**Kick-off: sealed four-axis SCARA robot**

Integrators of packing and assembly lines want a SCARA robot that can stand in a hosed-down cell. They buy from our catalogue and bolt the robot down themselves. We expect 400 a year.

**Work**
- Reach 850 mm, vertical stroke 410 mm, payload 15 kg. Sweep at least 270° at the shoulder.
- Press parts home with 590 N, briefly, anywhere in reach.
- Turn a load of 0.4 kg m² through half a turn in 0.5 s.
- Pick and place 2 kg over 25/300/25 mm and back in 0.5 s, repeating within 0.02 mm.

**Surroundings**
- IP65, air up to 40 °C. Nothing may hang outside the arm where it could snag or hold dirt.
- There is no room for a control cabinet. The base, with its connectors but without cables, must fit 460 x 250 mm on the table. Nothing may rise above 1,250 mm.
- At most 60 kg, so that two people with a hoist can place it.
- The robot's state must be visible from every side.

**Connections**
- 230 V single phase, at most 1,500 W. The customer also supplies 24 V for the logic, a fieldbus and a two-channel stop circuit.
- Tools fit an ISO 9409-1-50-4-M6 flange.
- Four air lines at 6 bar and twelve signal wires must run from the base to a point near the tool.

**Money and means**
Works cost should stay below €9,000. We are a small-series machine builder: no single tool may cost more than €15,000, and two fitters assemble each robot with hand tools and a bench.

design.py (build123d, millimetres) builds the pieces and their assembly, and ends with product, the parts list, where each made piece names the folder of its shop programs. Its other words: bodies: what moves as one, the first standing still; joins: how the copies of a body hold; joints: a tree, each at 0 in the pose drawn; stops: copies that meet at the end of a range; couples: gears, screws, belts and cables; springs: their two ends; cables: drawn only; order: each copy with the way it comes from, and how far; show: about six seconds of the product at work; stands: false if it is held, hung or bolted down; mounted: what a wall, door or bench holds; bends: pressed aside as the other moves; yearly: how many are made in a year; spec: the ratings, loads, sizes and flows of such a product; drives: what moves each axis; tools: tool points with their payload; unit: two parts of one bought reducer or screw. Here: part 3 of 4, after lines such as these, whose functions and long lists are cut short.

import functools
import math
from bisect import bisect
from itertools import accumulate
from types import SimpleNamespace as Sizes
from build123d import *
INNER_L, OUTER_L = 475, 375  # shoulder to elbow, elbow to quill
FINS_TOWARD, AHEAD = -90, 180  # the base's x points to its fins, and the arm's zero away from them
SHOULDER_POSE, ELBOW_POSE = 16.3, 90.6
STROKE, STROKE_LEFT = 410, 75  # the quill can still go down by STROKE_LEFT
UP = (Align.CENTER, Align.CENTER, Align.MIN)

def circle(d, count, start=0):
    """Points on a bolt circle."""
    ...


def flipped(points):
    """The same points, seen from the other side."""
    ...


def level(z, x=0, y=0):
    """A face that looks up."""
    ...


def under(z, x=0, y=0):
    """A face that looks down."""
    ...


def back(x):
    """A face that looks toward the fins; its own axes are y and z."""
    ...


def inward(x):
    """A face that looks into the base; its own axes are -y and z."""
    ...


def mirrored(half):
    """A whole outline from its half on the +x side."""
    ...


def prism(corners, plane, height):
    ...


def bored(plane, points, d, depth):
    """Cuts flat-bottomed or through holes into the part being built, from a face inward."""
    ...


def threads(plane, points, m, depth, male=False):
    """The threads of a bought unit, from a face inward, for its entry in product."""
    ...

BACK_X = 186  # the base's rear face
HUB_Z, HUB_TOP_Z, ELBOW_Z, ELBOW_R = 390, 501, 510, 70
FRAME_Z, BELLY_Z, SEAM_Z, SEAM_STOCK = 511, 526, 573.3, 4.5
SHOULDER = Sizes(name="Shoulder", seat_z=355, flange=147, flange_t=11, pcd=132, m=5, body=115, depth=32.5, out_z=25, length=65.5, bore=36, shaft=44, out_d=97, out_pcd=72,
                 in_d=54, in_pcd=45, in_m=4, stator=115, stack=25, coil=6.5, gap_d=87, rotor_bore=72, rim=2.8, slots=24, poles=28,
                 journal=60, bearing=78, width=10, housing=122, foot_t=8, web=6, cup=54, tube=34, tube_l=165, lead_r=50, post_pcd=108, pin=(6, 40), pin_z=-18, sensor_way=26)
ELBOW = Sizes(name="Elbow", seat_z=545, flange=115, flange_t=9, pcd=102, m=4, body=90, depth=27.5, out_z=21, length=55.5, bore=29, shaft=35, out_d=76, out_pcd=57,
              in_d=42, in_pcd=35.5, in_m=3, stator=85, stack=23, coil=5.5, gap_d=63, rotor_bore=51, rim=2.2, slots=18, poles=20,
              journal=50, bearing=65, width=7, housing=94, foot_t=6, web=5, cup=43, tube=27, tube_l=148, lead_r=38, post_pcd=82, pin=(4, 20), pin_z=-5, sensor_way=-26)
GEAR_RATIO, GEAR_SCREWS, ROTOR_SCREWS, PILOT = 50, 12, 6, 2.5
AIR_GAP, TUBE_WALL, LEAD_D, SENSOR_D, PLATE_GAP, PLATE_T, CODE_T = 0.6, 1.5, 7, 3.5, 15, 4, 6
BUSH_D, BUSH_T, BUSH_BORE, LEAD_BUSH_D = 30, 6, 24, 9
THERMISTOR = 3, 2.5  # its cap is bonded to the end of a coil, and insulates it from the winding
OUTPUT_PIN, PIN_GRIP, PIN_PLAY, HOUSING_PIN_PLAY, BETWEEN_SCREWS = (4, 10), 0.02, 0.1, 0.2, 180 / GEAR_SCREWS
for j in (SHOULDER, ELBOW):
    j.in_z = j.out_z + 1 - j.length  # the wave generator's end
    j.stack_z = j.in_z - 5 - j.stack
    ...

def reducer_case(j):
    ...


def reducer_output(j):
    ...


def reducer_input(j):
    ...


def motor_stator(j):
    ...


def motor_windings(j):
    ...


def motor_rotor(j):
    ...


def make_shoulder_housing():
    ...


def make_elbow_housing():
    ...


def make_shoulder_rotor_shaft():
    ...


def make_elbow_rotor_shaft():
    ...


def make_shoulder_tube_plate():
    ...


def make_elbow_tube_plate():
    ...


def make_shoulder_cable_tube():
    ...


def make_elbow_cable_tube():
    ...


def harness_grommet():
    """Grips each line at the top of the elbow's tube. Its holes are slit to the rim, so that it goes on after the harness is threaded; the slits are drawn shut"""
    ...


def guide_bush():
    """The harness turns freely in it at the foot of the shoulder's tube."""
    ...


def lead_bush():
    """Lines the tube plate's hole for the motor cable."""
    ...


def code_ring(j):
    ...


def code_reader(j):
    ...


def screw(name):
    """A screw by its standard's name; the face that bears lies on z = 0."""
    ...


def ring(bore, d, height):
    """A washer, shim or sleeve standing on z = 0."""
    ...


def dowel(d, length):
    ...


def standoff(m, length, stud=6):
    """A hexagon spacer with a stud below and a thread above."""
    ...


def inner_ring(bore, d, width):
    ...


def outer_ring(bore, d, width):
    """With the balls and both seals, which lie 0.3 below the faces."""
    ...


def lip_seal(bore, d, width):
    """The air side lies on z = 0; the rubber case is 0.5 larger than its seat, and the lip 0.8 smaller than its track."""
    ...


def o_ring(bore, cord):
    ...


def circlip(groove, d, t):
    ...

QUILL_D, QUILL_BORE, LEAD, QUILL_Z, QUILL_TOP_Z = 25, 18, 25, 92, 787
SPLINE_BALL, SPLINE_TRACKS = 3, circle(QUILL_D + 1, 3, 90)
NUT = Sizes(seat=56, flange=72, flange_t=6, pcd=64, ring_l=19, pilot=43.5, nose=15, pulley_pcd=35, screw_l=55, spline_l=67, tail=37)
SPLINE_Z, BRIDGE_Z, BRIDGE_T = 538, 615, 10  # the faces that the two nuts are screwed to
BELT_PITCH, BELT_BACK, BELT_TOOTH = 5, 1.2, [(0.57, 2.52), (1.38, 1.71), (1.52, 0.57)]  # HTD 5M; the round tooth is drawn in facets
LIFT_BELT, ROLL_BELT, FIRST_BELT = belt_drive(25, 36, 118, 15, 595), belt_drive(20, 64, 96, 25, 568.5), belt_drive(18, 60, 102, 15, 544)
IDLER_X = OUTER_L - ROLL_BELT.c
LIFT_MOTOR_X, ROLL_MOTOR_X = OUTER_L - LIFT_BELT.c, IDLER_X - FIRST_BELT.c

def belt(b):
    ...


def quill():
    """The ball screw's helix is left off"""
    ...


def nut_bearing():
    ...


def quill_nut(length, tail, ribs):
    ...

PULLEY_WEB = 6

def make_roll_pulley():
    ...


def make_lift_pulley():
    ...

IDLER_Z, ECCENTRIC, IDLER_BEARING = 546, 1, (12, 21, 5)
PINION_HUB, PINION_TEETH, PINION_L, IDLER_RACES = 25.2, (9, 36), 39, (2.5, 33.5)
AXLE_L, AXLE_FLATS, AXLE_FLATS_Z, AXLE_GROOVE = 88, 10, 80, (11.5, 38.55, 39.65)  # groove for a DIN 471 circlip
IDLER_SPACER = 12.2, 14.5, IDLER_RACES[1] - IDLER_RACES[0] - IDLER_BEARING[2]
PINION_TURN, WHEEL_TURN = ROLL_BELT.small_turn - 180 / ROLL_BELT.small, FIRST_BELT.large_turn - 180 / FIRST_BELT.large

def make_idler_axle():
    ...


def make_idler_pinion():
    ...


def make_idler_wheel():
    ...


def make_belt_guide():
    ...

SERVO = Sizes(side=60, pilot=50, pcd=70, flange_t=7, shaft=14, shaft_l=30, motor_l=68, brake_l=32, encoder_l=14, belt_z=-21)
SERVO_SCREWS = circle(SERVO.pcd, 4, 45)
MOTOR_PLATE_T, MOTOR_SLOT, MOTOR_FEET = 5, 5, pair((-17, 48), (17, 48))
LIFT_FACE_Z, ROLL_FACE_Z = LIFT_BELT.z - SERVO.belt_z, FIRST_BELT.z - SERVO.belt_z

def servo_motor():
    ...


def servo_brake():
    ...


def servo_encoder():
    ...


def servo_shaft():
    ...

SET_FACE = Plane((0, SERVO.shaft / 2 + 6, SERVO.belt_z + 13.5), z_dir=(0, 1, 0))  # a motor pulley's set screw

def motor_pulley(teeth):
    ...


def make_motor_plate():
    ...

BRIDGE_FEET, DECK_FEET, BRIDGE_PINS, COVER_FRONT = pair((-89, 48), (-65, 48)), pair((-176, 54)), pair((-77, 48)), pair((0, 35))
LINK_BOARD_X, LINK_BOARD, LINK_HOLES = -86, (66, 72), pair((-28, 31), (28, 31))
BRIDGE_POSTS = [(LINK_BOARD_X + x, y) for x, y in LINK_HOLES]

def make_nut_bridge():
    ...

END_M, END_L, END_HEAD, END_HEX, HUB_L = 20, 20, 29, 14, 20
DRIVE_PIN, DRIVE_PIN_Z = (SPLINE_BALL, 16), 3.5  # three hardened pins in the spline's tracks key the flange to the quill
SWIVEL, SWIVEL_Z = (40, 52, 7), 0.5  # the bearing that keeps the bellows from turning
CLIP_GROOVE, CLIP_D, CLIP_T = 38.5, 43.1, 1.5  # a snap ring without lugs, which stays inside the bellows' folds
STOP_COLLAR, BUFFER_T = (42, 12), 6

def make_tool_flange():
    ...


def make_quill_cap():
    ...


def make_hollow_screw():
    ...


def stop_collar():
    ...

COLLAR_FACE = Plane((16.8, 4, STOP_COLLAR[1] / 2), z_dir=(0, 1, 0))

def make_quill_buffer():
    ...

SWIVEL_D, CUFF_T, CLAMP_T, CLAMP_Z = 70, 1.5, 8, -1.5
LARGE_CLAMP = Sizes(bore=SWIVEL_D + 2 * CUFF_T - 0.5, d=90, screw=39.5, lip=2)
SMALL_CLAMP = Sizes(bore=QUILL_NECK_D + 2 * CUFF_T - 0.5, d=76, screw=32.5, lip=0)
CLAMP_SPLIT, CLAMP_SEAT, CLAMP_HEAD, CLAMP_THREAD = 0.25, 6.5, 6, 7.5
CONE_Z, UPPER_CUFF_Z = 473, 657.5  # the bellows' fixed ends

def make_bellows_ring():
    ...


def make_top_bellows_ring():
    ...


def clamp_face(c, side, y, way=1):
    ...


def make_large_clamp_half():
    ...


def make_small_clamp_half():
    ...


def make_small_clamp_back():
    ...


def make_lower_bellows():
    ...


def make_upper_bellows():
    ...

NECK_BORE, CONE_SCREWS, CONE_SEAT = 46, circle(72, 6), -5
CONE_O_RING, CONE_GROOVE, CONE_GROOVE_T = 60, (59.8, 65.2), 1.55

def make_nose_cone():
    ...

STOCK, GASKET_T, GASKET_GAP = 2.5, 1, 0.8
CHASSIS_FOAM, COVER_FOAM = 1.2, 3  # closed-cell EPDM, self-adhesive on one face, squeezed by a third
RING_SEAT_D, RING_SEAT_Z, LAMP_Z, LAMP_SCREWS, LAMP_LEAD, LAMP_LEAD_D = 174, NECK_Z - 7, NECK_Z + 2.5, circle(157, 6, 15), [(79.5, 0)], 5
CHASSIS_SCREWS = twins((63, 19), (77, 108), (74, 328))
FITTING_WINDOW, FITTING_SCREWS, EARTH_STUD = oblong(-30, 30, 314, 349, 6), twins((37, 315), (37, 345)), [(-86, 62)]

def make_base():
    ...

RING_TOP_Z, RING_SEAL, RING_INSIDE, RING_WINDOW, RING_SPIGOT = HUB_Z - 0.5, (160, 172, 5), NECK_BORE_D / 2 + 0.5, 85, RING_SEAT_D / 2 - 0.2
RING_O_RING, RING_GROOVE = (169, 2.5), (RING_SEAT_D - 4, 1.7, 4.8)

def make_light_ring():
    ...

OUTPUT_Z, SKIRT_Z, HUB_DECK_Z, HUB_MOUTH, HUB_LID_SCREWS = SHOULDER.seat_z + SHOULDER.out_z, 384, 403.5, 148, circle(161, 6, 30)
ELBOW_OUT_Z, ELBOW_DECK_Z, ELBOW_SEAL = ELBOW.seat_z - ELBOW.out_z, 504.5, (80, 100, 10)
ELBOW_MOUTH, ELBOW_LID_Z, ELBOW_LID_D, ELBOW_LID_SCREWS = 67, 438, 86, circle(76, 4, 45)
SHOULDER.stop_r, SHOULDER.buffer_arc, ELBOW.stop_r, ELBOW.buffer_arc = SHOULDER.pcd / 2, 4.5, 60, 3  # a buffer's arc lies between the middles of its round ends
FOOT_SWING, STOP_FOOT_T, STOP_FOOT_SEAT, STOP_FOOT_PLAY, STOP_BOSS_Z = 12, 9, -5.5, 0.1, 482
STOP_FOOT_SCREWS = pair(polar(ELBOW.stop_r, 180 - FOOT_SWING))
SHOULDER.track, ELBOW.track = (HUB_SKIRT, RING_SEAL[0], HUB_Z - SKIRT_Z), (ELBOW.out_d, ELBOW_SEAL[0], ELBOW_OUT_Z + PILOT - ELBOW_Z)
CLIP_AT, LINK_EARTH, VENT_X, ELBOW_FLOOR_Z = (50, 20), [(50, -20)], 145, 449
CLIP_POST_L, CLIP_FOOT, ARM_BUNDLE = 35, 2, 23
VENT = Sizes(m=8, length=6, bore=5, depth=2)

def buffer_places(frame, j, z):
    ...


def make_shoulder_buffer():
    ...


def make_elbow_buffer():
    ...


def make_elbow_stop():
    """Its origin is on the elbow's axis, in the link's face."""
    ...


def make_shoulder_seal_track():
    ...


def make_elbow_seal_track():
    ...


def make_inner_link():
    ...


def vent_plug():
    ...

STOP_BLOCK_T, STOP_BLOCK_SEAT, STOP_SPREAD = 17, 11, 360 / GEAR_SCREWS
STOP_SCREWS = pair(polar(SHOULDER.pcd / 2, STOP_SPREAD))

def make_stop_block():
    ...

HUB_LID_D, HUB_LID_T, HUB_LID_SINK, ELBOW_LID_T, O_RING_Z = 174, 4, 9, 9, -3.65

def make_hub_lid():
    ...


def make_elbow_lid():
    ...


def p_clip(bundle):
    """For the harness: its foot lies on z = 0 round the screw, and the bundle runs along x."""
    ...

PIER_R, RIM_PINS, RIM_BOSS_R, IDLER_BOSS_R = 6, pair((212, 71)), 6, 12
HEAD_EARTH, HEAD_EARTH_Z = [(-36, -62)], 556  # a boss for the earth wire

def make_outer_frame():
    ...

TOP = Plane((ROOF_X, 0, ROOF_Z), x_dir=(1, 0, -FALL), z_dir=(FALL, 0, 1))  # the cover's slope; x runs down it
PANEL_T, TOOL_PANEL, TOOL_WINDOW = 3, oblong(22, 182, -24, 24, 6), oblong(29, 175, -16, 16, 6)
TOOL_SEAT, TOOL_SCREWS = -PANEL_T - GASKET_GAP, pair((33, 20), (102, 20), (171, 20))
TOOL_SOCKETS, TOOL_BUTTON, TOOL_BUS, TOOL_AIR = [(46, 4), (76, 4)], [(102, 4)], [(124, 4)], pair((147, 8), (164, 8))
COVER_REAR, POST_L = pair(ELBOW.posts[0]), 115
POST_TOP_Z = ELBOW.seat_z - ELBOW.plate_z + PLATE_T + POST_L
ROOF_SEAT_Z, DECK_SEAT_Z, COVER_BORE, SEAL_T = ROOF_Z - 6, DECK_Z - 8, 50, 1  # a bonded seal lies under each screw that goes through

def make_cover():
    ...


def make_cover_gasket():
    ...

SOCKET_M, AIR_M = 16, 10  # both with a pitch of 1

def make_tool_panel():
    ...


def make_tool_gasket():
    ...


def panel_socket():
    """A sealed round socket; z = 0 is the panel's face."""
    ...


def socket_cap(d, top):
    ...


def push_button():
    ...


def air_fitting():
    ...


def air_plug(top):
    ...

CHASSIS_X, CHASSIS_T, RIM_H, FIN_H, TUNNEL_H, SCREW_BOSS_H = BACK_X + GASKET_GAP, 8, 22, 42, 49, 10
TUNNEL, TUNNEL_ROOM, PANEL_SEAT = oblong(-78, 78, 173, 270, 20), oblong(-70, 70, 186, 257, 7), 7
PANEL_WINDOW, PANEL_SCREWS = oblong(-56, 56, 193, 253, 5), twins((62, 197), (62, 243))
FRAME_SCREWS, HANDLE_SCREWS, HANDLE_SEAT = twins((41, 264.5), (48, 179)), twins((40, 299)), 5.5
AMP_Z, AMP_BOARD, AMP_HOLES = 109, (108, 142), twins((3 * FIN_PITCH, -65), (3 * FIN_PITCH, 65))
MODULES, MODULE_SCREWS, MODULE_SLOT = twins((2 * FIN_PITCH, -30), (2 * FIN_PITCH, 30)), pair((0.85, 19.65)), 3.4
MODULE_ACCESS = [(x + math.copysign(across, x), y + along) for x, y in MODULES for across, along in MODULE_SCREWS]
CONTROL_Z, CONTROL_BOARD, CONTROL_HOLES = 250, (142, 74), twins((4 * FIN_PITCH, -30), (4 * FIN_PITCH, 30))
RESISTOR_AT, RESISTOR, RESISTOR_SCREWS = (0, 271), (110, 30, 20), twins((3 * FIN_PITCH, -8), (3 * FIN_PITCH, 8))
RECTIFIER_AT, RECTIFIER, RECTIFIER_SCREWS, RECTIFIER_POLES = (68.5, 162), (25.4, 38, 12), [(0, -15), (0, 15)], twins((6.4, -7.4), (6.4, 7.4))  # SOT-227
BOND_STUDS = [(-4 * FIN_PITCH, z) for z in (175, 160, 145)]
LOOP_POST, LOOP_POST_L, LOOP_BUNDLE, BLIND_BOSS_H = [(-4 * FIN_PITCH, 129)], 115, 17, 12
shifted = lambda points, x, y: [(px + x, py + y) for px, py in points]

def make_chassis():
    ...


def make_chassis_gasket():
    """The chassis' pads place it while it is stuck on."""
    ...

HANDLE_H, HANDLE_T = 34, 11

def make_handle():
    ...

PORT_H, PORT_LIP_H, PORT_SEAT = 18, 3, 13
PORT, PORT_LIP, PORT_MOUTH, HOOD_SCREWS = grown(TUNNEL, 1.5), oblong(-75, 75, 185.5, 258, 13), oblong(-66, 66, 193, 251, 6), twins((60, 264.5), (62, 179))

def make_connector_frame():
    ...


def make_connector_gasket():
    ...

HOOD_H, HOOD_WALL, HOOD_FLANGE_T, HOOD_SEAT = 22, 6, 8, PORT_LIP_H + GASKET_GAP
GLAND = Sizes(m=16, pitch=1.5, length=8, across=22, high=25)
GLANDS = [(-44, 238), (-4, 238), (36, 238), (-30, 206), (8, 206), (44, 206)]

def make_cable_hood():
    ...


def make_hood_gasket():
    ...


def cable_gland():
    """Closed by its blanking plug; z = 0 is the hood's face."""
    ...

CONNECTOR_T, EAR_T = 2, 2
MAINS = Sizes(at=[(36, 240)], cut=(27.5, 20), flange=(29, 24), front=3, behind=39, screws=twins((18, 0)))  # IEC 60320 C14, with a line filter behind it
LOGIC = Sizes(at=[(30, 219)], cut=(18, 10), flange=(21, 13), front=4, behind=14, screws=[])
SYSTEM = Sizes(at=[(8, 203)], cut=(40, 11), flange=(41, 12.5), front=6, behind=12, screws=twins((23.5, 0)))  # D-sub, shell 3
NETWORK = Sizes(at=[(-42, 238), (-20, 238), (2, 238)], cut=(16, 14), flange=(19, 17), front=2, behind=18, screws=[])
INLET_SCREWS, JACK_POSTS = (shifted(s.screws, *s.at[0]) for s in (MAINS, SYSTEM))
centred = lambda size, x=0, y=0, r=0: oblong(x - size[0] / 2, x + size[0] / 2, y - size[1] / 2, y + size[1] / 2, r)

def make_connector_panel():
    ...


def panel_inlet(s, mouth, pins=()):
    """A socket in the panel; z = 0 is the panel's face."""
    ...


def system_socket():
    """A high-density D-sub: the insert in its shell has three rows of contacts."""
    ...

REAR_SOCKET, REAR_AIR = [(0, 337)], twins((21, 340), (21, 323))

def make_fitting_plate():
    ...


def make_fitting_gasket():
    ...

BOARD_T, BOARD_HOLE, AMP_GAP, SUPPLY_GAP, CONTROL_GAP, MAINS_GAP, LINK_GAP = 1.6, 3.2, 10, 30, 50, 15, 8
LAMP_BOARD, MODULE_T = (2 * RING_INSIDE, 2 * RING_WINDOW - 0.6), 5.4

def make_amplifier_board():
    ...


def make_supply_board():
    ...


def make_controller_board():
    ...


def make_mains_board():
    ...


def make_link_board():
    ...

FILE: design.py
def make_lamp_board():
    with BuildPart() as board:
        add(ring(*LAMP_BOARD, BOARD_T))
        bored(level(BOARD_T), LAMP_SCREWS, BOARD_HOLE, BOARD_T)
    return board.part


def power_module():
    """A three-phase IGBT bridge; its cooling face lies on z = 0, and its two rows of legs reach the board."""
    with BuildPart() as module:
        add(prism(centred((22, 44.4)), level(0), MODULE_T))
        for side in (1, -1):
            add(prism([(side * x, z) for x, z in ((10, 2.5), (13, 2.5), (13, AMP_GAP), (12.3, AMP_GAP), (12.3, 3.2), (10, 3.2))], Plane.XZ.offset(-21), 42))
        with BuildSketch(), Locations(*((x, y + math.copysign(2, y)) for x, y in MODULE_SCREWS)):
            SlotCenterToCenter(4, MODULE_SLOT, rotation=90)
        extrude(amount=MODULE_T, mode=Mode.SUBTRACT)
    return module.part


def braking_resistor():
    long, wide, high = RESISTOR
    with BuildPart() as resistor:
        add(prism(centred((long, wide), r=2), level(0), 3))
        add(prism(centred((long - 22, wide)), level(0), high))
        bored(level(3), RESISTOR_SCREWS, BOARD_HOLE, 3)
    return resistor.part


def rectifier():
    """Its cooling face lies on z = 0, and its four terminal screws stand on top."""
    wide, long, high = RECTIFIER
    with BuildPart() as bridge:
        add(prism(centred((wide, long), r=6), level(0), 2))
        add(prism(centred((wide, 22), r=1), level(0), high))
        with Locations(*((x, y, high) for x, y in RECTIFIER_POLES)):
            Cylinder(3.5, 3, align=UP)
        bored(level(2), RECTIFIER_SCREWS, 4.2, 2)
    return bridge.part


# Where the plugs stand on each board. Plugged and wired, the chassis passes the base's hatch with 2 mm to spare all round.
AMP_PLUGS = {"shoulder motor": (-10, 60), "elbow motor": (10, 60), "lift motor": (-10, -3), "roll motor": (10, -3), "bus": (-31.5, 60), "drives": (32, 61.5)}
SUPPLY_PLUGS = {**{name: AMP_PLUGS[name] for name in ("bus", "shoulder motor", "elbow motor")}, "rectifier": (-42, 40), "resistor": (30, 60)}
MAINS_PLUGS = {"power": (-42, -29), "drives": (63, -10), "controller": (46, 31)}
CONTROL_PLUGS = {**{f"network {k + 1}": (x, y - CONTROL_Z) for k, (x, y) in enumerate(NETWORK.at)}, "logic": (33, -31), "system": (5, -32), "mains": (-66, 0), "thermal": (-66, 19),
                 "encoder": (46, -29.5), "lamp": (57.5, -29.5), "link bus": (-49, -29.5)}
LINK_PLUGS = {"link bus": (-27, -12), "elbow encoder": (-27, 14), "roll encoder": (-11, 30), "lift encoder": (11, 30), "roll brake": (-11, -30), "lift brake": (11, -30), "button": (27, -18), "tool": (27, 0), "tool bus": (27, 18)}

# ---------------------------------------------------------------- places
BASE = Rot(0, 0, FINS_TOWARD)
INNER = BASE * Rot(0, 0, AHEAD + SHOULDER_POSE)
OUTER = INNER * Pos(INNER_L, 0, 0) * Rot(0, 0, ELBOW_POSE)
QUILL = OUTER * Pos(OUTER_L, 0, 0)
OVER = Rot(180, 0, 0)
SHOULDER.at, ELBOW.at = BASE * Pos(0, 0, SHOULDER.seat_z), OUTER * Pos(0, 0, ELBOW.seat_z) * OVER
ROLLED = QUILL * Rot(0, 0, ROLL_BELT.large_turn - 180 / ROLL_BELT.large)
SCREW_NUT = QUILL * Pos(0, 0, BRIDGE_Z) * Rot(0, 0, LIFT_BELT.large_turn - 180 / LIFT_BELT.large) * OVER
SPLINE_NUT = ROLLED * Pos(0, 0, SPLINE_Z)
QUILL_ENDS = [ROLLED * Pos(0, 0, QUILL_Z), ROLLED * Pos(0, 0, QUILL_TOP_Z) * OVER]
RING_ENDS = [QUILL * Pos(0, 0, QUILL_Z), QUILL * Pos(0, 0, QUILL_TOP_Z) * OVER]
LOWER_STOP_Z = SPLINE_Z + NUT.nose - NUT.spline_l - (STROKE - STROKE_LEFT)
UPPER_STOP_Z = BRIDGE_Z - NUT.nose + NUT.screw_l + STROKE_LEFT
STOPS = [ROLLED * Pos(0, 0, LOWER_STOP_Z) * OVER, ROLLED * Pos(0, 0, UPPER_STOP_Z)]
IDLER = OUTER * Pos(IDLER_X, 0, IDLER_Z)
MOTORS = [OUTER * Pos(LIFT_MOTOR_X, 0, LIFT_FACE_Z), OUTER * Pos(ROLL_MOTOR_X, 0, ROLL_FACE_Z)]
SHAFTS = [at * Rot(0, 0, b.small_turn - 180 / b.small) for at, b in zip(MOTORS, (LIFT_BELT, FIRST_BELT))]
LARGE_CLAMPS = [at * Rot(0, 0, turn) for at in (RING_ENDS[0] * Pos(0, 0, CLAMP_Z), RING_ENDS[1] * Pos(0, 0, CLAMP_Z) * Rot(0, 0, -90)) for turn in (0, 180)]
SMALL_CLAMPS = [QUILL * Pos(0, 0, z + CLAMP_T) * OVER * Rot(0, 0, -90) for z in (CONE_Z, UPPER_CUFF_Z)]
BRIDGE_AT, LID_AT = QUILL * Pos(0, 0, BRIDGE_Z), INNER * Pos(INNER_L, 0, ELBOW_LID_Z) * OVER
TOOL_AT = OUTER * TOP.location
REAR = BASE * back(CHASSIS_X).location
PANEL_AT, FITTINGS_AT = REAR * Pos(0, 0, PANEL_SEAT + CONNECTOR_T), REAR * Pos(0, 0, PANEL_T)
AMP_AT = BASE * inward(CHASSIS_X - AMP_GAP).location * Pos(0, AMP_Z, 0)
SUPPLY_AT = AMP_AT * Pos(0, 0, BOARD_T + SUPPLY_GAP)
CONTROL_AT = REAR * Pos(0, CONTROL_Z, -CONTROL_GAP - BOARD_T)
MAINS_AT = BASE * inward(CHASSIS_X - CONTROL_GAP - BOARD_T - MAINS_GAP).location * Pos(0, CONTROL_Z, 0)
LINK_AT = BRIDGE_AT * Pos(LINK_BOARD_X, 0, BRIDGE_T + LINK_GAP)
INSIDE = REAR * OVER
ARM_DRIVES = (SHOULDER, ELBOW)
STOP_AT, PORT_AT = SHOULDER.at * Pos(0, 0, SHOULDER.flange_t), REAR * Pos(0, 0, TUNNEL_H + GASKET_GAP)
HOOD_AT = PORT_AT * Pos(0, 0, PORT_H)
LUG_T, LOCK_T = 1, 0.9
ON_CHASSIS = [(INSIDE * Pos(*stud), 2) for stud in flipped(BOND_STUDS)]
EARTH_POINTS = [(INNER * Pos(*LINK_EARTH[0], HUB_DECK_Z), 2), (OUTER * Pos(*HEAD_EARTH[0], HEAD_EARTH_Z), 1), *ON_CHASSIS]  # each with its number of terminals
LOOP_AT = INSIDE * Pos(*flipped(LOOP_POST)[0]) * Rot(0, 0, 90)
SHOULDER.out_at, ELBOW.out_at = INNER * Pos(0, 0, SHOULDER.seat_z), INNER * Pos(INNER_L, 0, ELBOW.seat_z) * OVER


def spots(frame, plane, points):
    return [frame * plane.location * Pos(*p) for p in points]


def fitted(shape, places):
    return [place * shape for place in places]


if __name__ == "__main__":
    hollow, plate = make_hollow_screw(), make_motor_plate()
    S, E = ARM_DRIVES
    assembly = Compound(children=[
        BASE * make_base(),  # Base-1
        S.at * reducer_case(S),  # Shoulder reducer-1
        S.out_at * reducer_output(S),  # Shoulder output ring-1
        *fitted(dowel(*OUTPUT_PIN), spots(S.out_at, level(S.out_z - OUTPUT_PIN[1] / 2), S.out_pin)),  # Shoulder output pin
        S.at * reducer_input(S),  # Shoulder wave generator-1
        S.at * make_shoulder_housing(),  # Shoulder motor housing-1
        *fitted(dowel(*S.pin), spots(S.at, level(S.pin_z), S.pins)),  # Shoulder drive pin
        *fitted(screw("ISO4762 M4x12"), spots(S.at, level(S.keeper_z), S.keepers)),  # Shoulder keeper screw
        S.at * motor_stator(S),  # Shoulder stator-1
        S.at * motor_windings(S),  # Shoulder windings-1
        S.at * Pos(*S.sensor[0], S.sensor_z) * ring(0, *THERMISTOR),  # Shoulder thermistor-1
        S.at * motor_rotor(S),  # Shoulder rotor-1
        S.at * make_shoulder_rotor_shaft(),  # Shoulder rotor shaft-1
        *fitted(screw("ISO4762 M4x10"), spots(S.at, under(S.in_z - S.web), circle(S.in_pcd, ROTOR_SCREWS))),  # Shoulder rotor screw
        S.at * Pos(0, 0, S.bearing_z) * inner_ring(S.journal, S.bearing, S.width),  # Shoulder bearing inner ring-1
        S.at * Pos(0, 0, S.bearing_z) * outer_ring(S.journal, S.bearing, S.width),  # Shoulder bearing outer ring-1
        S.at * code_ring(S),  # Shoulder code ring-1
        S.at * code_reader(S),  # Shoulder encoder-1
        *fitted(screw("ISO4762 M3x12"), spots(S.at, under(S.end_z - 7), S.reader)),  # Shoulder encoder screw
        *fitted(standoff(4, PLATE_GAP), spots(S.at, under(S.end_z), S.posts)),  # Shoulder plate post
        S.at * Pos(0, 0, S.plate_z) * make_shoulder_tube_plate(),  # Shoulder tube plate-1
        S.at * Pos(0, 0, S.plate_z - 9) * make_shoulder_cable_tube(),  # Shoulder cable tube-1
        S.at * Pos(0, 0, S.plate_z - 11) * guide_bush(),  # Shoulder grommet-1
        S.at * Pos(*S.lead[0], S.plate_z) * lead_bush(),  # Shoulder lead bush-1
        *fitted(screw("ISO4762 M4x10"), spots(S.at, under(S.plate_z - PLATE_T), S.posts)),  # Shoulder plate screw
        *fitted(screw("ISO4762 M5x30"), spots(S.at, level(S.flange_t), circle(S.pcd, GEAR_SCREWS)[:1] + circle(S.pcd, GEAR_SCREWS)[2:-1])),  # Shoulder flange screw
        STOP_AT * make_stop_block(),  # Stop block-1
        *fitted(screw("ISO4762 M5x40"), spots(STOP_AT, level(STOP_BLOCK_SEAT), STOP_SCREWS)),  # Stop block screw
        BASE * Pos(0, 0, LAMP_Z) * make_lamp_board(),  # Lamp board-1
        *fitted(screw("ISO7380 M3x16"), spots(BASE, level(LAMP_Z + BOARD_T), LAMP_SCREWS)),  # Lamp screw
        BASE * Pos(0, 0, RING_SEAT_Z) * make_light_ring(),  # Light ring-1
        Pos(0, 0, RING_SEAT_Z + sum(RING_GROOVE[1:]) / 2) * o_ring(*RING_O_RING),  # Light ring O-ring-1
        Pos(0, 0, RING_TOP_Z - 0.3) * OVER * lip_seal(*RING_SEAL),  # Shoulder seal-1
        *fitted(ring(6.4, 12, 1.6), spots(BASE, back(BACK_X), EARTH_STUD)),  # Earth washer
        *fitted(screw("ISO7380 M6x8"), spots(BASE, back(BACK_X + 1.6), EARTH_STUD)),  # Earth screw

        INNER * make_inner_link(),  # Inner link-1
        INNER * Pos(0, 0, HUB_Z) * OVER * make_shoulder_seal_track(),  # Shoulder seal track-1
        *fitted(make_shoulder_buffer(), buffer_places(INNER, S, SKIRT_Z)),  # Shoulder buffer
        INNER * Pos(INNER_L, 0, ELBOW_Z) * make_elbow_seal_track(),  # Elbow seal track-1

        INNER * Pos(INNER_L, 0, ELBOW_Z) * make_elbow_stop(),  # Elbow stop-1
        *fitted(screw("ISO4762 M5x14"), spots(INNER, level(ELBOW_Z + STOP_FOOT_SEAT, INNER_L), STOP_FOOT_SCREWS)),  # Elbow stop screw
        *fitted(screw("ISO4762 M5x30"), spots(INNER, level(HUB_DECK_Z), circle(S.out_pcd, GEAR_SCREWS))),  # Shoulder output screw
        INNER * Pos(*CLIP_AT, HUB_DECK_Z) * standoff(4, CLIP_POST_L),  # Clip post-1
        INNER * Pos(*CLIP_AT, HUB_DECK_Z + CLIP_POST_L) * p_clip(ARM_BUNDLE),  # Harness clip-1
        INNER * Pos(*CLIP_AT, HUB_DECK_Z + CLIP_POST_L + CLIP_FOOT) * screw("ISO4762 M4x8"),  # Clip screw-1
        INNER * Pos(0, 0, HUB_TOP_Z) * make_hub_lid(),  # Hub lid-1
        INNER * Pos(0, 0, HUB_TOP_Z + O_RING_Z) * o_ring(HUB_MOUTH - 4, 2),  # Hub O-ring-1
        *fitted(screw("ISO10642 M4x10"), spots(INNER, level(HUB_TOP_Z + HUB_LID_T - 0.02), HUB_LID_SCREWS)),  # Hub lid screw
        LID_AT * make_elbow_lid(),  # Elbow lid-1
        LID_AT * Pos(0, 0, O_RING_Z) * o_ring(ELBOW_MOUTH - 4, 2),  # Elbow O-ring-1
        *fitted(screw("ISO4762 M3x8"), spots(LID_AT, level(3), ELBOW_LID_SCREWS)),  # Elbow lid screw
        INNER * Pos(VENT_X, 0, 414.5) * OVER * vent_plug(),  # Vent plug-1
        *fitted(screw("ISO4762 M4x25"), spots(INNER, under(ELBOW_DECK_Z, INNER_L), circle(E.out_pcd, GEAR_SCREWS))),  # Elbow output screw
        E.out_at * reducer_output(E),  # Elbow output ring-1
        *fitted(dowel(*OUTPUT_PIN), spots(E.out_at, level(E.out_z - OUTPUT_PIN[1] / 2), E.out_pin)),  # Elbow output pin

        OUTER * make_outer_frame(),  # Outer frame-1
        OUTER * Pos(0, 0, FRAME_Z + 0.3) * lip_seal(*ELBOW_SEAL),  # Elbow seal-1
        *fitted(make_elbow_buffer(), buffer_places(OUTER, E, FRAME_Z)),  # Elbow buffer
        E.at * reducer_case(E),  # Elbow reducer-1
        E.at * reducer_input(E),  # Elbow wave generator-1
        E.at * make_elbow_housing(),  # Elbow motor housing-1
        *fitted(dowel(*E.pin), spots(E.at, level(E.pin_z), E.pins)),  # Elbow drive pin
        *fitted(screw("ISO4762 M3x10"), spots(E.at, level(E.keeper_z), E.keepers)),  # Elbow keeper screw
        E.at * motor_stator(E),  # Elbow stator-1
        E.at * motor_windings(E),  # Elbow windings-1
        E.at * Pos(*E.sensor[0], E.sensor_z) * ring(0, *THERMISTOR),  # Elbow thermistor-1
        E.at * motor_rotor(E),  # Elbow rotor-1
        E.at * make_elbow_rotor_shaft(),  # Elbow rotor shaft-1
        *fitted(screw("ISO4762 M3x8"), spots(E.at, under(E.in_z - E.web), circle(E.in_pcd, ROTOR_SCREWS))),  # Elbow rotor screw
        E.at * Pos(0, 0, E.bearing_z) * inner_ring(E.journal, E.bearing, E.width),  # Elbow bearing inner ring-1
        E.at * Pos(0, 0, E.bearing_z) * outer_ring(E.journal, E.bearing, E.width),  # Elbow bearing outer ring-1
        E.at * code_ring(E),  # Elbow code ring-1
        E.at * code_reader(E),  # Elbow encoder-1
        *fitted(screw("ISO4762 M3x12"), spots(E.at, under(E.end_z - 7), E.reader)),  # Elbow encoder screw
        *fitted(standoff(4, PLATE_GAP), spots(E.at, under(E.end_z), E.posts)),  # Elbow plate post
        E.at * Pos(0, 0, E.plate_z) * make_elbow_tube_plate(),  # Elbow tube plate-1
        E.at * Pos(0, 0, E.plate_z - 9) * make_elbow_cable_tube(),  # Elbow cable tube-1
        E.at * Pos(0, 0, E.plate_z - 11 - BUSH_T) * OVER * Rot(0, 0, -90) * harness_grommet(),  # Elbow grommet-1
        E.at * Pos(*E.lead[0], E.plate_z) * lead_bush(),  # Elbow lead bush-1
        *fitted(screw("ISO4762 M4x10"), spots(E.at, under(E.plate_z - PLATE_T), E.posts[1:3])),  # Elbow plate screw
        *fitted(standoff(4, POST_L, 10), spots(OUTER, level(POST_TOP_Z - POST_L), COVER_REAR)),  # Cover post
        *fitted(screw("ISO4762 M4x25"), spots(E.at, under(-E.foot_t), circle(E.pcd, GEAR_SCREWS))),  # Elbow flange screw

        QUILL * Pos(0, 0, SPLINE_Z) * nut_bearing(),  # Spline nut bearing-1
        SPLINE_NUT * quill_nut(NUT.spline_l, NUT.tail, True),  # Spline nut-1
        *fitted(screw("ISO4762 M4x14"), spots(QUILL, level(SPLINE_Z + NUT.flange_t), circle(NUT.pcd, 6))),  # Spline nut screw
        SPLINE_NUT * Pos(0, 0, NUT.nose) * make_roll_pulley(),  # Roll pulley-1
        *fitted(screw("ISO4762 M4x12"), spots(SPLINE_NUT, level(NUT.nose + PULLEY_WEB), circle(NUT.pulley_pcd, 6))),  # Roll pulley screw
        IDLER * make_idler_axle(),  # Idler axle-1
        *fitted(inner_ring(*IDLER_BEARING), [IDLER * Pos(0, 0, z) for z in IDLER_RACES]),  # Idler bearing inner ring
        *fitted(outer_ring(*IDLER_BEARING), [IDLER * Pos(0, 0, z) for z in IDLER_RACES]),  # Idler bearing outer ring
        IDLER * Rot(0, 0, PINION_TURN) * make_idler_pinion(),  # Idler pinion-1
        IDLER * Rot(0, 0, WHEEL_TURN) * make_idler_wheel(),  # Idler wheel-1
        IDLER * Pos(0, 0, PINION_TEETH[1]) * make_belt_guide(),  # Belt guide-1
        IDLER * Pos(0, 0, IDLER_RACES[0] + IDLER_BEARING[2]) * ring(*IDLER_SPACER),  # Idler spacer-1
        IDLER * Pos(0, 0, AXLE_GROOVE[1] + 0.05) * circlip(AXLE_GROOVE[0], 15, 1),  # Idler circlip-1
        IDLER * Pos(0, ECCENTRIC, AXLE_L) * ring(6.4, 12, 1.6),  # Idler washer-1
        IDLER * Pos(0, ECCENTRIC, AXLE_L + 1.6) * screw("ISO4762 M6x100"),  # Idler screw-1
        OUTER * Pos(IDLER_X, 0, ROLL_BELT.z) * belt(ROLL_BELT),  # Roll belt-1
        OUTER * Pos(ROLL_MOTOR_X, 0, FIRST_BELT.z) * belt(FIRST_BELT),  # First roll belt-1
        OUTER * Pos(LIFT_MOTOR_X, 0, LIFT_BELT.z) * belt(LIFT_BELT),  # Lift belt-1
        *fitted(servo_motor(), MOTORS),  # Servo motor
        *fitted(servo_brake(), MOTORS),  # Servo brake
        *fitted(servo_encoder(), MOTORS),  # Servo encoder
        *fitted(servo_shaft(), SHAFTS),  # Servo shaft
        SHAFTS[0] * motor_pulley(LIFT_BELT.small),  # Lift motor pulley-1
        SHAFTS[1] * motor_pulley(FIRST_BELT.small),  # Roll motor pulley-1
        *fitted(screw("ISO4026 M4x6"), [at * SET_FACE.location for at in SHAFTS]),  # Pulley set screw
        *fitted(plate, [at * Pos(0, 0, -MOTOR_PLATE_T) for at in MOTORS]),  # Motor plate
        *fitted(screw("ISO4762 M5x12"), [p for at in MOTORS for p in spots(at, level(SERVO.flange_t), SERVO_SCREWS)]),  # Motor screw
        *fitted(ring(5.3, 10, 1), [p for at in MOTORS for p in spots(at, level(0), MOTOR_FEET)]),  # Motor plate washer
        *fitted(screw("ISO4762 M5x16"), [p for at in MOTORS for p in spots(at, level(1), MOTOR_FEET)]),  # Motor plate screw
        BRIDGE_AT * make_nut_bridge(),  # Nut bridge-1
        *fitted(dowel(4, 16), spots(BRIDGE_AT, level(-8), BRIDGE_PINS)),  # Bridge pin
        *fitted(screw("ISO4762 M5x20"), spots(BRIDGE_AT, level(BRIDGE_T), BRIDGE_FEET + DECK_FEET)),  # Bridge screw
        BRIDGE_AT * OVER * nut_bearing(),  # Screw nut bearing-1
        SCREW_NUT * quill_nut(NUT.screw_l, NUT.pilot, False),  # Screw nut-1
        *fitted(screw("ISO4762 M4x14"), spots(BRIDGE_AT, under(-NUT.flange_t), circle(NUT.pcd, 6))),  # Screw nut screw
        SCREW_NUT * Pos(0, 0, NUT.nose) * make_lift_pulley(),  # Lift pulley-1
        *fitted(screw("ISO4762 M4x12"), spots(SCREW_NUT, level(NUT.nose + PULLEY_WEB), circle(NUT.pulley_pcd, 6))),  # Lift pulley screw
        *fitted(standoff(3, LINK_GAP), spots(BRIDGE_AT, level(BRIDGE_T), BRIDGE_POSTS)),  # Link board post
        LINK_AT * make_link_board(),  # Link board-1
        *fitted(screw("ISO4762 M3x6"), spots(LINK_AT, level(BOARD_T), LINK_HOLES)),  # Link board screw

        QUILL_ENDS[0] * quill(),  # Quill-1
        *fitted(make_quill_buffer(), STOPS),  # Quill buffer
        *fitted(stop_collar(), [at * Pos(0, 0, BUFFER_T) for at in STOPS]),  # Stop collar
        *fitted(screw("ISO4762 M4x12"), [at * Pos(0, 0, BUFFER_T) * COLLAR_FACE.location for at in STOPS]),  # Collar screw
        QUILL_ENDS[0] * make_tool_flange(),  # Tool flange-1
        QUILL_ENDS[1] * make_quill_cap(),  # Quill cap-1
        *fitted(dowel(*DRIVE_PIN), spots(QUILL_ENDS[0], level(DRIVE_PIN_Z), SPLINE_TRACKS)),  # Drive pin
        *fitted(hollow, QUILL_ENDS),  # Hollow screw
        *fitted(inner_ring(*SWIVEL), [at * Pos(0, 0, SWIVEL_Z) for at in RING_ENDS]),  # Bellows bearing inner ring
        *fitted(outer_ring(*SWIVEL), [at * Pos(0, 0, SWIVEL_Z) for at in RING_ENDS]),  # Bellows bearing outer ring
        *fitted(circlip(CLIP_GROOVE, CLIP_D, CLIP_T), [at * Pos(0, 0, SWIVEL_Z + SWIVEL[2] + 0.05) for at in QUILL_ENDS]),  # Circlip
        RING_ENDS[0] * make_bellows_ring(),  # Bellows ring-1
        RING_ENDS[1] * make_top_bellows_ring(),  # Top bellows ring-1
        RING_ENDS[0] * Pos(0, 0, CLAMP_Z) * make_lower_bellows(),  # Lower bellows-1
        RING_ENDS[1] * Pos(0, 0, CLAMP_Z) * make_upper_bellows(),  # Upper bellows-1
        *fitted(make_large_clamp_half(), LARGE_CLAMPS),  # Large clamp half
        *fitted(make_small_clamp_half(), SMALL_CLAMPS),  # Small clamp half
        *fitted(make_small_clamp_back(), [at * Rot(0, 0, 180) for at in SMALL_CLAMPS]),  # Small clamp back
        *fitted(screw("ISO4762 M3x12"), [at * clamp_face(LARGE_CLAMP, 1, CLAMP_SEAT).location for at in LARGE_CLAMPS]),  # Large clamp screw
        *fitted(screw("ISO4762 M3x12"), [at * clamp_face(SMALL_CLAMP, side, CLAMP_SEAT).location for at in SMALL_CLAMPS for side in (1, -1)]),  # Small clamp screw
        QUILL * Pos(0, 0, FRAME_Z) * make_nose_cone(),  # Nose cone-1
        QUILL * Pos(0, 0, FRAME_Z - CONE_GROOVE_T / 2) * o_ring(CONE_O_RING, 2),  # Nose cone O-ring-1
        *fitted(screw("ISO4762 M4x12"), spots(QUILL, under(FRAME_Z + CONE_SEAT), CONE_SCREWS)),  # Nose cone screw

        *fitted(dowel(4, 16), spots(OUTER, level(SEAM_Z - 8), RIM_PINS)),  # Cover pin
        OUTER * Pos(0, 0, SEAM_Z) * make_cover_gasket(),  # Cover gasket-1
        OUTER * make_cover(),  # Cover-1
        *fitted(ring(4.1, 7.2, SEAL_T), spots(OUTER, level(ROOF_SEAT_Z), COVER_REAR) + spots(QUILL, level(DECK_SEAT_Z), COVER_FRONT)),  # Cover screw seal
        *fitted(screw("ISO4762 M4x16"), spots(OUTER, level(ROOF_SEAT_Z + SEAL_T), COVER_REAR)),  # Roof screw
        *fitted(screw("ISO4762 M4x20"), spots(QUILL, level(DECK_SEAT_Z + SEAL_T), COVER_FRONT)),  # Cover nose screw
        TOOL_AT * Pos(0, 0, TOOL_SEAT - 0.1) * make_tool_gasket(),  # Tool panel gasket-1
        TOOL_AT * Pos(0, 0, -PANEL_T) * make_tool_panel(),  # Tool panel-1
        *fitted(ring(3.1, 6.4, SEAL_T), spots(TOOL_AT, level(0), TOOL_SCREWS)),  # Tool panel screw seal
        *fitted(screw("ISO7380 M3x10"), spots(TOOL_AT, level(SEAL_T), TOOL_SCREWS)),  # Tool panel screw
        *fitted(panel_socket(), spots(TOOL_AT, level(0), TOOL_SOCKETS + TOOL_BUS)),  # Tool socket
        *fitted(socket_cap(26, 23), spots(TOOL_AT, level(0), TOOL_SOCKETS)),  # Socket cap
        *fitted(socket_cap(22, 19), spots(TOOL_AT, level(0), TOOL_BUS)),  # Brass cap
        *fitted(push_button(), spots(TOOL_AT, level(0), TOOL_BUTTON)),  # Brake button
        *fitted(air_fitting(), spots(TOOL_AT, level(0), TOOL_AIR)),  # Tool air fitting

        REAR * Pos(0, 0, -GASKET_GAP - 0.1) * make_fitting_gasket(),  # Fitting gasket-1
        REAR * make_fitting_plate(),  # Fitting plate-1
        *fitted(screw("ISO7380 M3x10"), spots(FITTINGS_AT, level(0), FITTING_SCREWS)),  # Fitting plate screw
        *fitted(panel_socket(), spots(FITTINGS_AT, level(0), REAR_SOCKET)),  # User socket
        *fitted(socket_cap(25, 24), spots(FITTINGS_AT, level(0), REAR_SOCKET)),  # User socket cap
        *fitted(air_fitting(), spots(FITTINGS_AT, level(0), REAR_AIR)),  # Base air fitting
        *fitted(air_plug(27), spots(FITTINGS_AT, level(0), REAR_AIR)),  # Air plug
        REAR * Pos(0, 0, -CHASSIS_FOAM) * make_chassis_gasket(),  # Chassis gasket-1
        REAR * make_chassis(),  # Chassis-1
        *fitted(screw("ISO4762 M4x18"), spots(REAR, level(SCREW_BOSS_H), CHASSIS_SCREWS)),  # Chassis screw
        REAR * Pos(0, HANDLE_SCREWS[0][1] + HANDLE_T / 2, SCREW_BOSS_H) * Rot(90, 0, 0) * make_handle(),  # Handle-1
        *fitted(ring(4.1, 7.2, SEAL_T), spots(REAR, under(HANDLE_SEAT), flipped(HANDLE_SCREWS))),  # Handle screw seal
        *fitted(screw("ISO4762 M4x14"), spots(REAR, under(HANDLE_SEAT - SEAL_T), flipped(HANDLE_SCREWS))),  # Handle screw
        REAR * Pos(0, 0, PANEL_SEAT) * make_connector_panel(),  # Connector panel-1
        *fitted(screw("ISO7380 M3x8"), spots(PANEL_AT, level(0), PANEL_SCREWS)),  # Connector panel screw
        *fitted(panel_inlet(MAINS, mirrored([(12, -8, 2), (12, 3), (7, 8)]), [(-7, -2), (7, -2), (0, 2)]), spots(PANEL_AT, level(0), MAINS.at)),  # Mains inlet
        *fitted(screw("ISO7380 M3x5"), spots(PANEL_AT, level(EAR_T), INLET_SCREWS)),  # Mains inlet screw
        *fitted(panel_inlet(LOGIC, centred((15, 7.5), r=2), [(-3.75, 0), (3.75, 0)]), spots(PANEL_AT, level(0), LOGIC.at)),  # Logic inlet
        *fitted(system_socket(), spots(PANEL_AT, level(0), SYSTEM.at)),  # System socket
        *fitted(standoff(3, 5, 5), spots(PANEL_AT, level(EAR_T), JACK_POSTS)),  # Jack post
        *fitted(panel_inlet(NETWORK, centred((12, 9))), spots(PANEL_AT, level(0), NETWORK.at)),  # Network socket
        REAR * Pos(0, 0, TUNNEL_H - 0.1) * make_connector_gasket(),  # Connector gasket-1
        PORT_AT * make_connector_frame(),  # Connector frame-1
        *fitted(screw("ISO4762 M4x20"), spots(PORT_AT, level(PORT_SEAT), FRAME_SCREWS)),  # Connector frame screw
        HOOD_AT * make_cable_hood(),  # Cable hood-1
        HOOD_AT * Pos(0, 0, HOOD_SEAT - CHASSIS_FOAM) * make_hood_gasket(),  # Hood gasket-1
        *fitted(cable_gland(), spots(HOOD_AT, level(HOOD_H), GLANDS)),  # Cable gland
        *fitted(screw("ISO4762 M5x16"), spots(HOOD_AT, level(HOOD_FLANGE_T), HOOD_SCREWS)),  # Hood screw
        *fitted(power_module(), [AMP_AT * Pos(x, y, -AMP_GAP) * Rot(0, 0, 180 * (x < 0)) for x, y in MODULES]),  # Power module
        *fitted(screw("ISO4762 M3x10"), spots(AMP_AT, level(MODULE_T - AMP_GAP), MODULE_ACCESS)),  # Module screw
        *fitted(standoff(3, AMP_GAP, 5), spots(AMP_AT, level(-AMP_GAP), AMP_HOLES)),  # Amplifier post
        AMP_AT * make_amplifier_board(),  # Amplifier board-1
        *fitted(standoff(3, SUPPLY_GAP), spots(AMP_AT, level(BOARD_T), AMP_HOLES)),  # Supply post
        SUPPLY_AT * make_supply_board(),  # Supply board-1
        *fitted(screw("ISO4762 M3x6"), spots(SUPPLY_AT, level(BOARD_T), AMP_HOLES)),  # Supply board screw
        *fitted(standoff(3, CONTROL_GAP, 5), spots(CONTROL_AT, under(CONTROL_GAP + BOARD_T), CONTROL_HOLES)),  # Controller post
        CONTROL_AT * make_controller_board(),  # Controller board-1
        *fitted(standoff(3, MAINS_GAP), spots(CONTROL_AT, under(0), CONTROL_HOLES)),  # Mains post
        MAINS_AT * make_mains_board(),  # Mains board-1
        *fitted(screw("ISO4762 M3x6"), spots(MAINS_AT, level(BOARD_T), CONTROL_HOLES)),  # Mains board screw
        *fitted(rectifier(), spots(INSIDE, level(0), flipped([RECTIFIER_AT]))),  # Rectifier
        *fitted(screw("ISO4762 M4x8"), spots(INSIDE, level(2), flipped(shifted(RECTIFIER_SCREWS, *RECTIFIER_AT)))),  # Rectifier screw
        LOOP_AT * standoff(4, LOOP_POST_L),  # Loop post-1
        LOOP_AT * Pos(0, 0, LOOP_POST_L) * p_clip(LOOP_BUNDLE),  # Loop clip-1
        LOOP_AT * Pos(0, 0, LOOP_POST_L + CLIP_FOOT) * screw("ISO4762 M4x8"),  # Loop clip screw-1
        *fitted(braking_resistor(), spots(INSIDE, level(0), flipped([RESISTOR_AT]))),  # Braking resistor
        *fitted(screw("ISO4762 M3x8"), spots(INSIDE, level(3), flipped(shifted(RESISTOR_SCREWS, *RESISTOR_AT)))),  # Resistor screw
        *fitted(ring(4.3, 8, LUG_T), [at * Pos(0, 0, k * LUG_T) for at, count in EARTH_POINTS for k in range(count)]),  # Earth terminal
        *fitted(ring(4.1, 7.6, LOCK_T), [at * Pos(0, 0, count * LUG_T) for at, count in EARTH_POINTS]),  # Earth lock washer
        *fitted(screw("ISO4762 M4x8"), [at * Pos(0, 0, count * LUG_T + LOCK_T) for at, count in EARTH_POINTS]),  # Earth terminal screw
    ])


# ---------------------------------------------------------------- pieces
ALLOY, BAR, STAINLESS = "aluminium A356", "aluminium 6061-T6", "stainless steel 304"
URETHANE = "rubber"  # polyurethane, 90 Shore A
SILVER, GREY = "#c4c6c9 paint", "#505154 paint"
MADE = {  # name: material, finish
    "Base": (ALLOY, SILVER), "Inner link": (ALLOY, GREY), "Outer frame": (ALLOY, GREY), "Cover": (ALLOY, SILVER), "Chassis": (ALLOY, "#1c1a1a paint"),
    "Hub lid": (BAR, "#8b8c8f paint"), "Elbow lid": (BAR, GREY), "Nose cone": (BAR, GREY), "Light ring": ("acrylic", "#a6f5b2 plastic"),
    "Shoulder motor housing": (BAR, "aluminium"), "Elbow motor housing": (BAR, "aluminium"), "Shoulder rotor shaft": ("steel C45", "blackened steel"), "Elbow rotor shaft": ("steel C45", "blackened steel"),
    "Shoulder tube plate": (BAR, "aluminium"), "Elbow tube plate": (BAR, "aluminium"), "Shoulder cable tube": (STAINLESS, "stainless steel"), "Elbow cable tube": (STAINLESS, "stainless steel"),
    "Shoulder seal track": ("stainless steel 420", "ground steel"), "Elbow seal track": ("stainless steel 420", "ground steel"),
    "Roll pulley": (BAR, "aluminium"), "Lift pulley": (BAR, "aluminium"), "Idler axle": ("steel C45", "blackened steel"), "Idler pinion": ("steel C45", "blackened steel"), "Idler wheel": ("aluminium 7075-T6", "aluminium"),
    "Belt guide": ("aluminium 7075-T6", "aluminium"), "Motor plate": ("mild steel S235", "zinc steel"), "Nut bridge": (BAR, "aluminium"),
    "Stop block": ("alloy steel 42CrMo4", "blackened steel"), "Elbow stop": ("stainless steel 420", "stainless steel"), **dict.fromkeys(("Shoulder buffer", "Elbow buffer"), (URETHANE, "black rubber")),
    "Tool flange": ("stainless steel 303", "stainless steel"), "Quill cap": ("stainless steel 303", "stainless steel"), "Hollow screw": ("stainless steel 303", "stainless steel"), "Quill buffer": ("rubber NBR", "black rubber"),
    **dict.fromkeys(("Bellows ring", "Top bellows ring", "Large clamp half", "Small clamp half", "Small clamp back"), (BAR, "aluminium")), **dict.fromkeys(("Lower bellows", "Upper bellows"), (URETHANE, "#e3dac6 plastic")),
    "Cover gasket": ("foam", "black rubber"), "Hood gasket": ("foam", "black rubber"), "Chassis gasket": ("foam", "black rubber"), **{f"{where} gasket": ("rubber EPDM", "black rubber") for where in ("Tool panel", "Fitting", "Connector")},
    "Tool panel": (STAINLESS, "stainless steel"), "Fitting plate": (STAINLESS, "stainless steel"), "Connector panel": (STAINLESS, "stainless steel"), "Handle": (BAR, "aluminium"), "Connector frame": (BAR, "aluminium"), "Cable hood": (BAR, "aluminium"),
    **{f"{board} board": ("FR4", "green plastic") for board in ("Amplifier", "Supply", "Mains", "Controller", "Link", "Lamp")}}
PLANNED = {"Hollow screw": {"threads": threads(level(END_L), [(0, 0)], END_M, END_L + 1, male=True)}}
STANDARD = {
    "ISO4762 M3x6": ["Link board screw", "Supply board screw", "Mains board screw"], "ISO4762 M3x8": ["Elbow rotor screw", "Resistor screw", "Elbow lid screw"],
    "ISO4762 M3x10": ["Module screw", "Elbow keeper screw"], "ISO4762 M3x12": ["Shoulder encoder screw", "Elbow encoder screw", "Large clamp screw", "Small clamp screw"], "ISO4762 M4x8": ["Clip screw", "Loop clip screw", "Earth terminal screw", "Rectifier screw"],
    "ISO4762 M4x10": ["Shoulder rotor screw", "Shoulder plate screw", "Elbow plate screw"], "ISO4762 M4x12": ["Roll pulley screw", "Lift pulley screw", "Nose cone screw", "Collar screw", "Shoulder keeper screw"],
    "ISO4762 M4x14": ["Spline nut screw", "Screw nut screw", "Handle screw"], "ISO4762 M4x16": ["Roof screw"], "ISO4762 M4x18": ["Chassis screw"], "ISO4762 M4x20": ["Cover nose screw", "Connector frame screw"],
    "ISO4762 M4x25": ["Elbow output screw", "Elbow flange screw"], "ISO4762 M5x12": ["Motor screw"], "ISO4762 M5x14": ["Elbow stop screw"], "ISO4762 M5x16": ["Motor plate screw", "Hood screw"], "ISO4762 M5x20": ["Bridge screw"],
    "ISO4762 M5x30": ["Shoulder flange screw", "Shoulder output screw"], "ISO4762 M5x40": ["Stop block screw"], "ISO4762 M6x100": ["Idler screw"], "ISO10642 M4x10": ["Hub lid screw"],
    "ISO7380 M3x5": ["Mains inlet screw"], "ISO7380 M3x8": ["Connector panel screw"], "ISO7380 M3x10": ["Tool panel screw", "Fitting plate screw"], "ISO7380 M3x16": ["Lamp screw"], "ISO7380 M6x8": ["Earth screw"], "ISO4026 M4x6": ["Pulley set screw"],
    "ISO7089 M5": ["Motor plate washer"], "ISO7089 M6": ["Earth washer", "Idler washer"], "ISO2338 4x16": ["Bridge pin", "Cover pin"], "ISO2338 4x10": ["Shoulder output pin", "Elbow output pin"], "ISO2338 4x20": ["Elbow drive pin"],
    f"ORING {HUB_MOUTH - 4}x2": ["Hub O-ring"], f"ORING {ELBOW_MOUTH - 4}x2": ["Elbow O-ring"], f"ORING {CONE_O_RING}x2": ["Nose cone O-ring"], "ORING {}x{}".format(*RING_O_RING): ["Light ring O-ring"],
    "BEARING 6801": ["Idler bearing inner ring", "Idler bearing outer ring"]}
STAINLESS_PARTS = ["Earth screw", "Earth washer", "Hub lid screw", "Elbow lid screw", "Nose cone screw", "Large clamp screw", "Small clamp screw", "Roof screw", "Cover nose screw",  # A2, where they show
                   "Tool panel screw", "Fitting plate screw", "Chassis screw", "Connector frame screw", "Mains inlet screw", "Elbow stop screw", "Hood screw"]


def unit(name, material, finish, grams, *screwed, **more):
    return {"bought": name, "material": material, "finish": finish, "grams": grams, **({"threads": [t for group in screwed for t in group]} if screwed else {}), **more}


def spacer(m, length, grams, stud=6):
    return unit(f"male-female hexagon standoff M{m} x {length} + {stud}, steel", "steel", "zinc steel", grams,
                threads(level(0), [(0, 0)], m, stud, male=True), threads(level(length), [(0, 0)], m, min(2 * m + 1, length - 1)))


def drive_units(j, size, rating, motor, grams):
    gear = f"strain wave reducer, hollow unit {size}, {GEAR_RATIO} to 1, {rating}, bore {j.bore}, with dowel holes"
    motor = f"frameless servo motor {j.stator} x {j.stack}, bore {j.rotor_bore}, {motor}, wound for a 325 V bus"
    bearing, encoder = f"thin section bearing {j.journal} x {j.bearing} x {j.width}, radial, sealed", f"absolute multiturn ring encoder {j.code_d}, 20 bit, 5 V, batteryless"
    return {f"{j.name} {part}": entry for part, entry in {
        "reducer": unit(gear, "alloy steel", "grey steel", grams[0]),
        "output ring": unit(gear, "bearing steel", "bright steel", grams[1], threads(level(j.out_z), circle(j.out_pcd, GEAR_SCREWS), j.m, 2 * j.m)),
        "wave generator": unit(gear, "alloy steel", "bright steel", grams[2], threads(under(j.in_z), circle(j.in_pcd, ROTOR_SCREWS), j.in_m, 2 + j.in_m)),
        "stator": unit(motor, "laminated silicon steel", "steel", grams[3]), "windings": unit(motor, "copper, potted", "copper", grams[4]),
        "thermistor": unit("NTC thermistor 10k, 3.3 V, in an epoxy cap with reinforced insulation, with lead", "epoxy", "black plastic", 0.1),
        "rotor": unit(motor, "steel ring with neodymium magnets", "nickel", grams[5]),
        "bearing inner ring": unit(bearing, "bearing steel", "ground steel", grams[6]), "bearing outer ring": unit(bearing, "bearing steel", "ground steel", grams[7]),
        "code ring": unit(encoder, "steel", "black steel", grams[8]), "encoder": unit(encoder, "zinc die casting", "zinc", 14), "plate post": spacer(4, PLATE_GAP, 5),
        "lead bush": unit("grommet for a 6 mm cable, 9 mm hole", "rubber", "black rubber", 0.3)}.items()}


QUILL_SET = f"ball screw spline set {QUILL_D} x {LEAD}, hollow, {QUILL_TOP_Z - QUILL_Z} long, ends machined, with rotary screw nut and spline nut"
SERVO_SET = "servo motor 400 W 200 V, 60 mm flange, 1.27 N m, 3.8 N m peak, 6000 rpm, with 24 V spring brake and batteryless absolute multiturn encoder that reports its temperature"
SWIVEL_SET = "thin section bearing 40 x 52 x 7, radial, stainless, sealed with light-contact lips, low-torque grease"
nut_threads = threads(level(NUT.nose), circle(NUT.pulley_pcd, 6), 4, 8)
socket_threads = threads(level(0), [(0, 0)], SOCKET_M, 6, male=True), threads(level(14), [(0, 0)], SOCKET_M, 10, male=True)
cap_threads = threads(under(6), [(0, 0)], SOCKET_M, 8)
BOUGHT = {
    **drive_units(SHOULDER, 32, "76 N m, 580 N m tilting, greased, 4800 rpm", "4.3 N m, 12 N m peak, 0.72 N m/A, 4000 rpm", (3060, 900, 400, 549, 370, 367, 43, 60, 85)),
    **drive_units(ELBOW, 25, "39 N m, 258 N m tilting, oil-filled, 7500 rpm", "2.4 N m, 6.7 N m peak, 0.45 N m/A, 6500 rpm", (1500, 450, 200, 291, 170, 190, 21, 30, 60)),

    **{name: unit(f"hardened dowel pin {d} m6 x {length}, stainless, ISO 8734", "hardened stainless steel", "ground steel", round(d * d * length * 0.006, 1))
       for name, (d, length) in (("Shoulder drive pin", SHOULDER.pin), ("Drive pin", DRIVE_PIN))},
    "Shoulder grommet": unit("open cable bush for a 30 mm hole, bore 24", "pa6", "black plastic", 2), "Elbow grommet": unit("slit cable grommet 30 x 6, ten ways, gripping", "rubber", "black rubber", 3),
    "Shoulder seal": unit("rotary lip seal 160 x 172 x 5, nbr", "rubber", "black rubber", 14), "Elbow seal": unit("low-friction rotary lip seal 80 x 100 x 10, nbr", "rubber", "black rubber", 62),
    **dict.fromkeys(("Cover screw seal", "Handle screw seal"), unit("bonded seal M4, 4.1 x 7.2 x 1, nitrile", "stainless steel", "stainless steel", 0.2)),
    "Tool panel screw seal": unit("bonded seal M3, 3.1 x 6.4 x 1, nitrile", "stainless steel", "stainless steel", 0.2),
    "Idler spacer": unit("spacer sleeve {} x {} x {:g}, steel".format(*IDLER_SPACER), "steel", "steel", 10),
    "Clip post": spacer(4, CLIP_POST_L, 13), "Loop post": spacer(4, LOOP_POST_L, 38), "Cover post": spacer(4, POST_L, 38, 10), "Link board post": spacer(3, LINK_GAP, 2), "Amplifier post": spacer(3, AMP_GAP, 2, 5),
    "Supply post": spacer(3, SUPPLY_GAP, 6), "Controller post": spacer(3, CONTROL_GAP, 10, 5), "Mains post": spacer(3, MAINS_GAP, 3), "Jack post": spacer(3, 5, 1, 5),
    **{name: unit(f"nylon P-clip for a {d} mm bundle, 12 wide", "pa6", "black plastic", 3) for name, d in (("Harness clip", ARM_BUNDLE), ("Loop clip", LOOP_BUNDLE))},
    "Quill": unit(QUILL_SET, "bearing steel", "bright steel", 1150, threads(under(0), [(0, 0)], END_M, END_L + 3), threads(level(QUILL_TOP_Z - QUILL_Z), [(0, 0)], END_M, END_L + 3)),
    "Spline nut": unit(QUILL_SET, "bearing steel", "bright steel", 340, nut_threads), "Screw nut": unit(QUILL_SET, "bearing steel", "bright steel", 330, nut_threads),
    "Spline nut bearing": unit(QUILL_SET, "bearing steel", "grey steel", 220), "Screw nut bearing": unit(QUILL_SET, "bearing steel", "grey steel", 220),
    **{name: unit(f"timing belt HTD 5M, {b.width} wide, endless, {b.teeth * BELT_PITCH} long, {b.teeth} teeth", "rubber", "black rubber", round(b.width * b.teeth * 0.018), flexible=True)
       for name, b in (("Lift belt", LIFT_BELT), ("Roll belt", ROLL_BELT), ("First roll belt", FIRST_BELT))},
    **{name: unit(f"timing pulley HTD 5M, {teeth} teeth, 15 mm belt, bore 14, keyway", "aluminium 6061", "aluminium", grams, threads(SET_FACE, [(0, 0)], 4, 6))
       for name, teeth, grams in (("Lift motor pulley", LIFT_BELT.small, 58), ("Roll motor pulley", FIRST_BELT.small, 30))},
    "Servo motor": unit(SERVO_SET, "aluminium and steel", "black paint", 1040), "Servo shaft": unit(SERVO_SET, "steel", "bright steel", 160),
    "Servo brake": unit(SERVO_SET, "steel", "#3a3b3e paint", 450), "Servo encoder": unit(SERVO_SET, "pbt", "black plastic", 50),
    "Stop collar": unit("slit clamp collar 25 x 42 x 12, M4", "steel", "blackened steel", 78, threads(COLLAR_FACE.offset(-4.75), [(0, 0)], 4, 9)),
    "Bellows bearing inner ring": unit(SWIVEL_SET, "stainless steel 440C", "ground steel", 13), "Bellows bearing outer ring": unit(SWIVEL_SET, "stainless steel 440C", "ground steel", 19),
    "Circlip": unit(f"external snap ring SW 40, without lugs, {CLIP_D} x {CLIP_T}", "spring steel", "blackened steel", 3.4, flexible=True),
    "Idler circlip": unit("shaft circlip DIN 471 12 x 1", "spring steel", "blackened steel", 0.5, flexible=True),  # without its lugs
    "Tool socket": unit("sealed round panel socket M16, 12 pins, 30 V 2 A", "brass", "nickel", 22, *socket_threads), "User socket": unit("sealed round panel socket M16, 12 pins, 30 V 2 A", "brass", "nickel", 22, *socket_threads),
    "Socket cap": unit("fluted screw cap M16, 26 across", "stainless steel", "nickel", 38, cap_threads), "User socket cap": unit("fluted screw cap M16, 25 across", "stainless steel", "nickel", 38, cap_threads),
    "Brass cap": unit("fluted screw cap M16, 22 across, brass", "brass", "brass", 20, cap_threads),
    "Brake button": unit("sealed push button M16, momentary, 24 V 1 A, with boot", "stainless steel", "#4a4644 paint", 18, threads(level(0), [(0, 0)], SOCKET_M, 8, male=True)),
    **{name: unit("bulkhead push-in fitting M10 x 1, 4 mm tube at both ends, 10 bar", "brass", "nickel", 9, threads(level(0), [(0, 0)], AIR_M, 6, male=True)) for name in ("Tool air fitting", "Base air fitting")},
    "Vent plug": unit(f"flush breather plug M{VENT.m} x {VENT.length}, hexagon socket, with ePTFE membrane, IP67, 1 l/min at 70 mbar, pre-coated with sealing thread lock", STAINLESS, "stainless steel", 1.5,
                      threads(level(0), [(0, 0)], VENT.m, VENT.length, male=True)),
    "Air plug": unit("blanking plug for a 4 mm push-in fitting", "brass", "nickel", 3),
    "Cable gland": unit(f"cable gland M{GLAND.m} x {GLAND.pitch}, for 4.5 to 10 mm, at most {GLAND.high} high, IP68, with O-ring and blanking plug", "pa6", "black plastic", 12,
                        [{**t, "pitch": GLAND.pitch} for t in threads(level(0), [(0, 0)], GLAND.m, GLAND.length, male=True)]),
    "Mains inlet": unit("mains inlet IEC 60320 C14 with line filter, 250 V 10 A, screw flange", "pa6", "black plastic", 45), "Logic inlet": unit("two-pole panel inlet 24 V 8 A, snap-in", "pa6", "#8d8d90 plastic", 4),
    "System socket": unit("high-density D-sub socket, 44 pins", "steel", "nickel", 14), "Network socket": unit("RJ45 panel socket with transformers, shielded, snap-in", "steel", "nickel", 7),
    "Power module": unit("intelligent power module, three-phase IGBT bridge 600 V 18 A, SDIP-25L", "epoxy and copper", "black plastic", 14),
    "Rectifier": unit("bridge rectifier 800 V 45 A, SOT-227, insulated base", "epoxy and copper", "black plastic", 30),
    "Braking resistor": unit("braking resistor 33 ohm 150 W, 5 kW for 0.5 s, aluminium case, with thermal switch", "aluminium", "gold", 130), "Earth terminal": unit("ring terminal M4, 1.5 mm2", "brass", "tin", 0.3),
    "Earth lock washer": unit("spring lock washer 4.1 x 7.6 x 0.9, DIN 127", "spring steel", "zinc steel", 0.2)}  # pressed flat, without its slit


def copies(name, first, last=None):
    """Name-1 to Name-first, or Name-first to Name-last."""
    return [f"{name}-{k}" for k in (range(first, last + 1) if last else range(1, first + 1))]


def one(*names):
    return [f"{name}-1" for name in names]


def parts(j, *names):
    return one(*(f"{j.name} {name}" for name in names))


def point(frame, *at):
    return [round(v, 3) for v in (frame * Pos(*at)).position]


def way(frame, *direction):
    return [round(v, 5) for v in ((frame * Pos(*direction)).position - frame.position).normalized()]
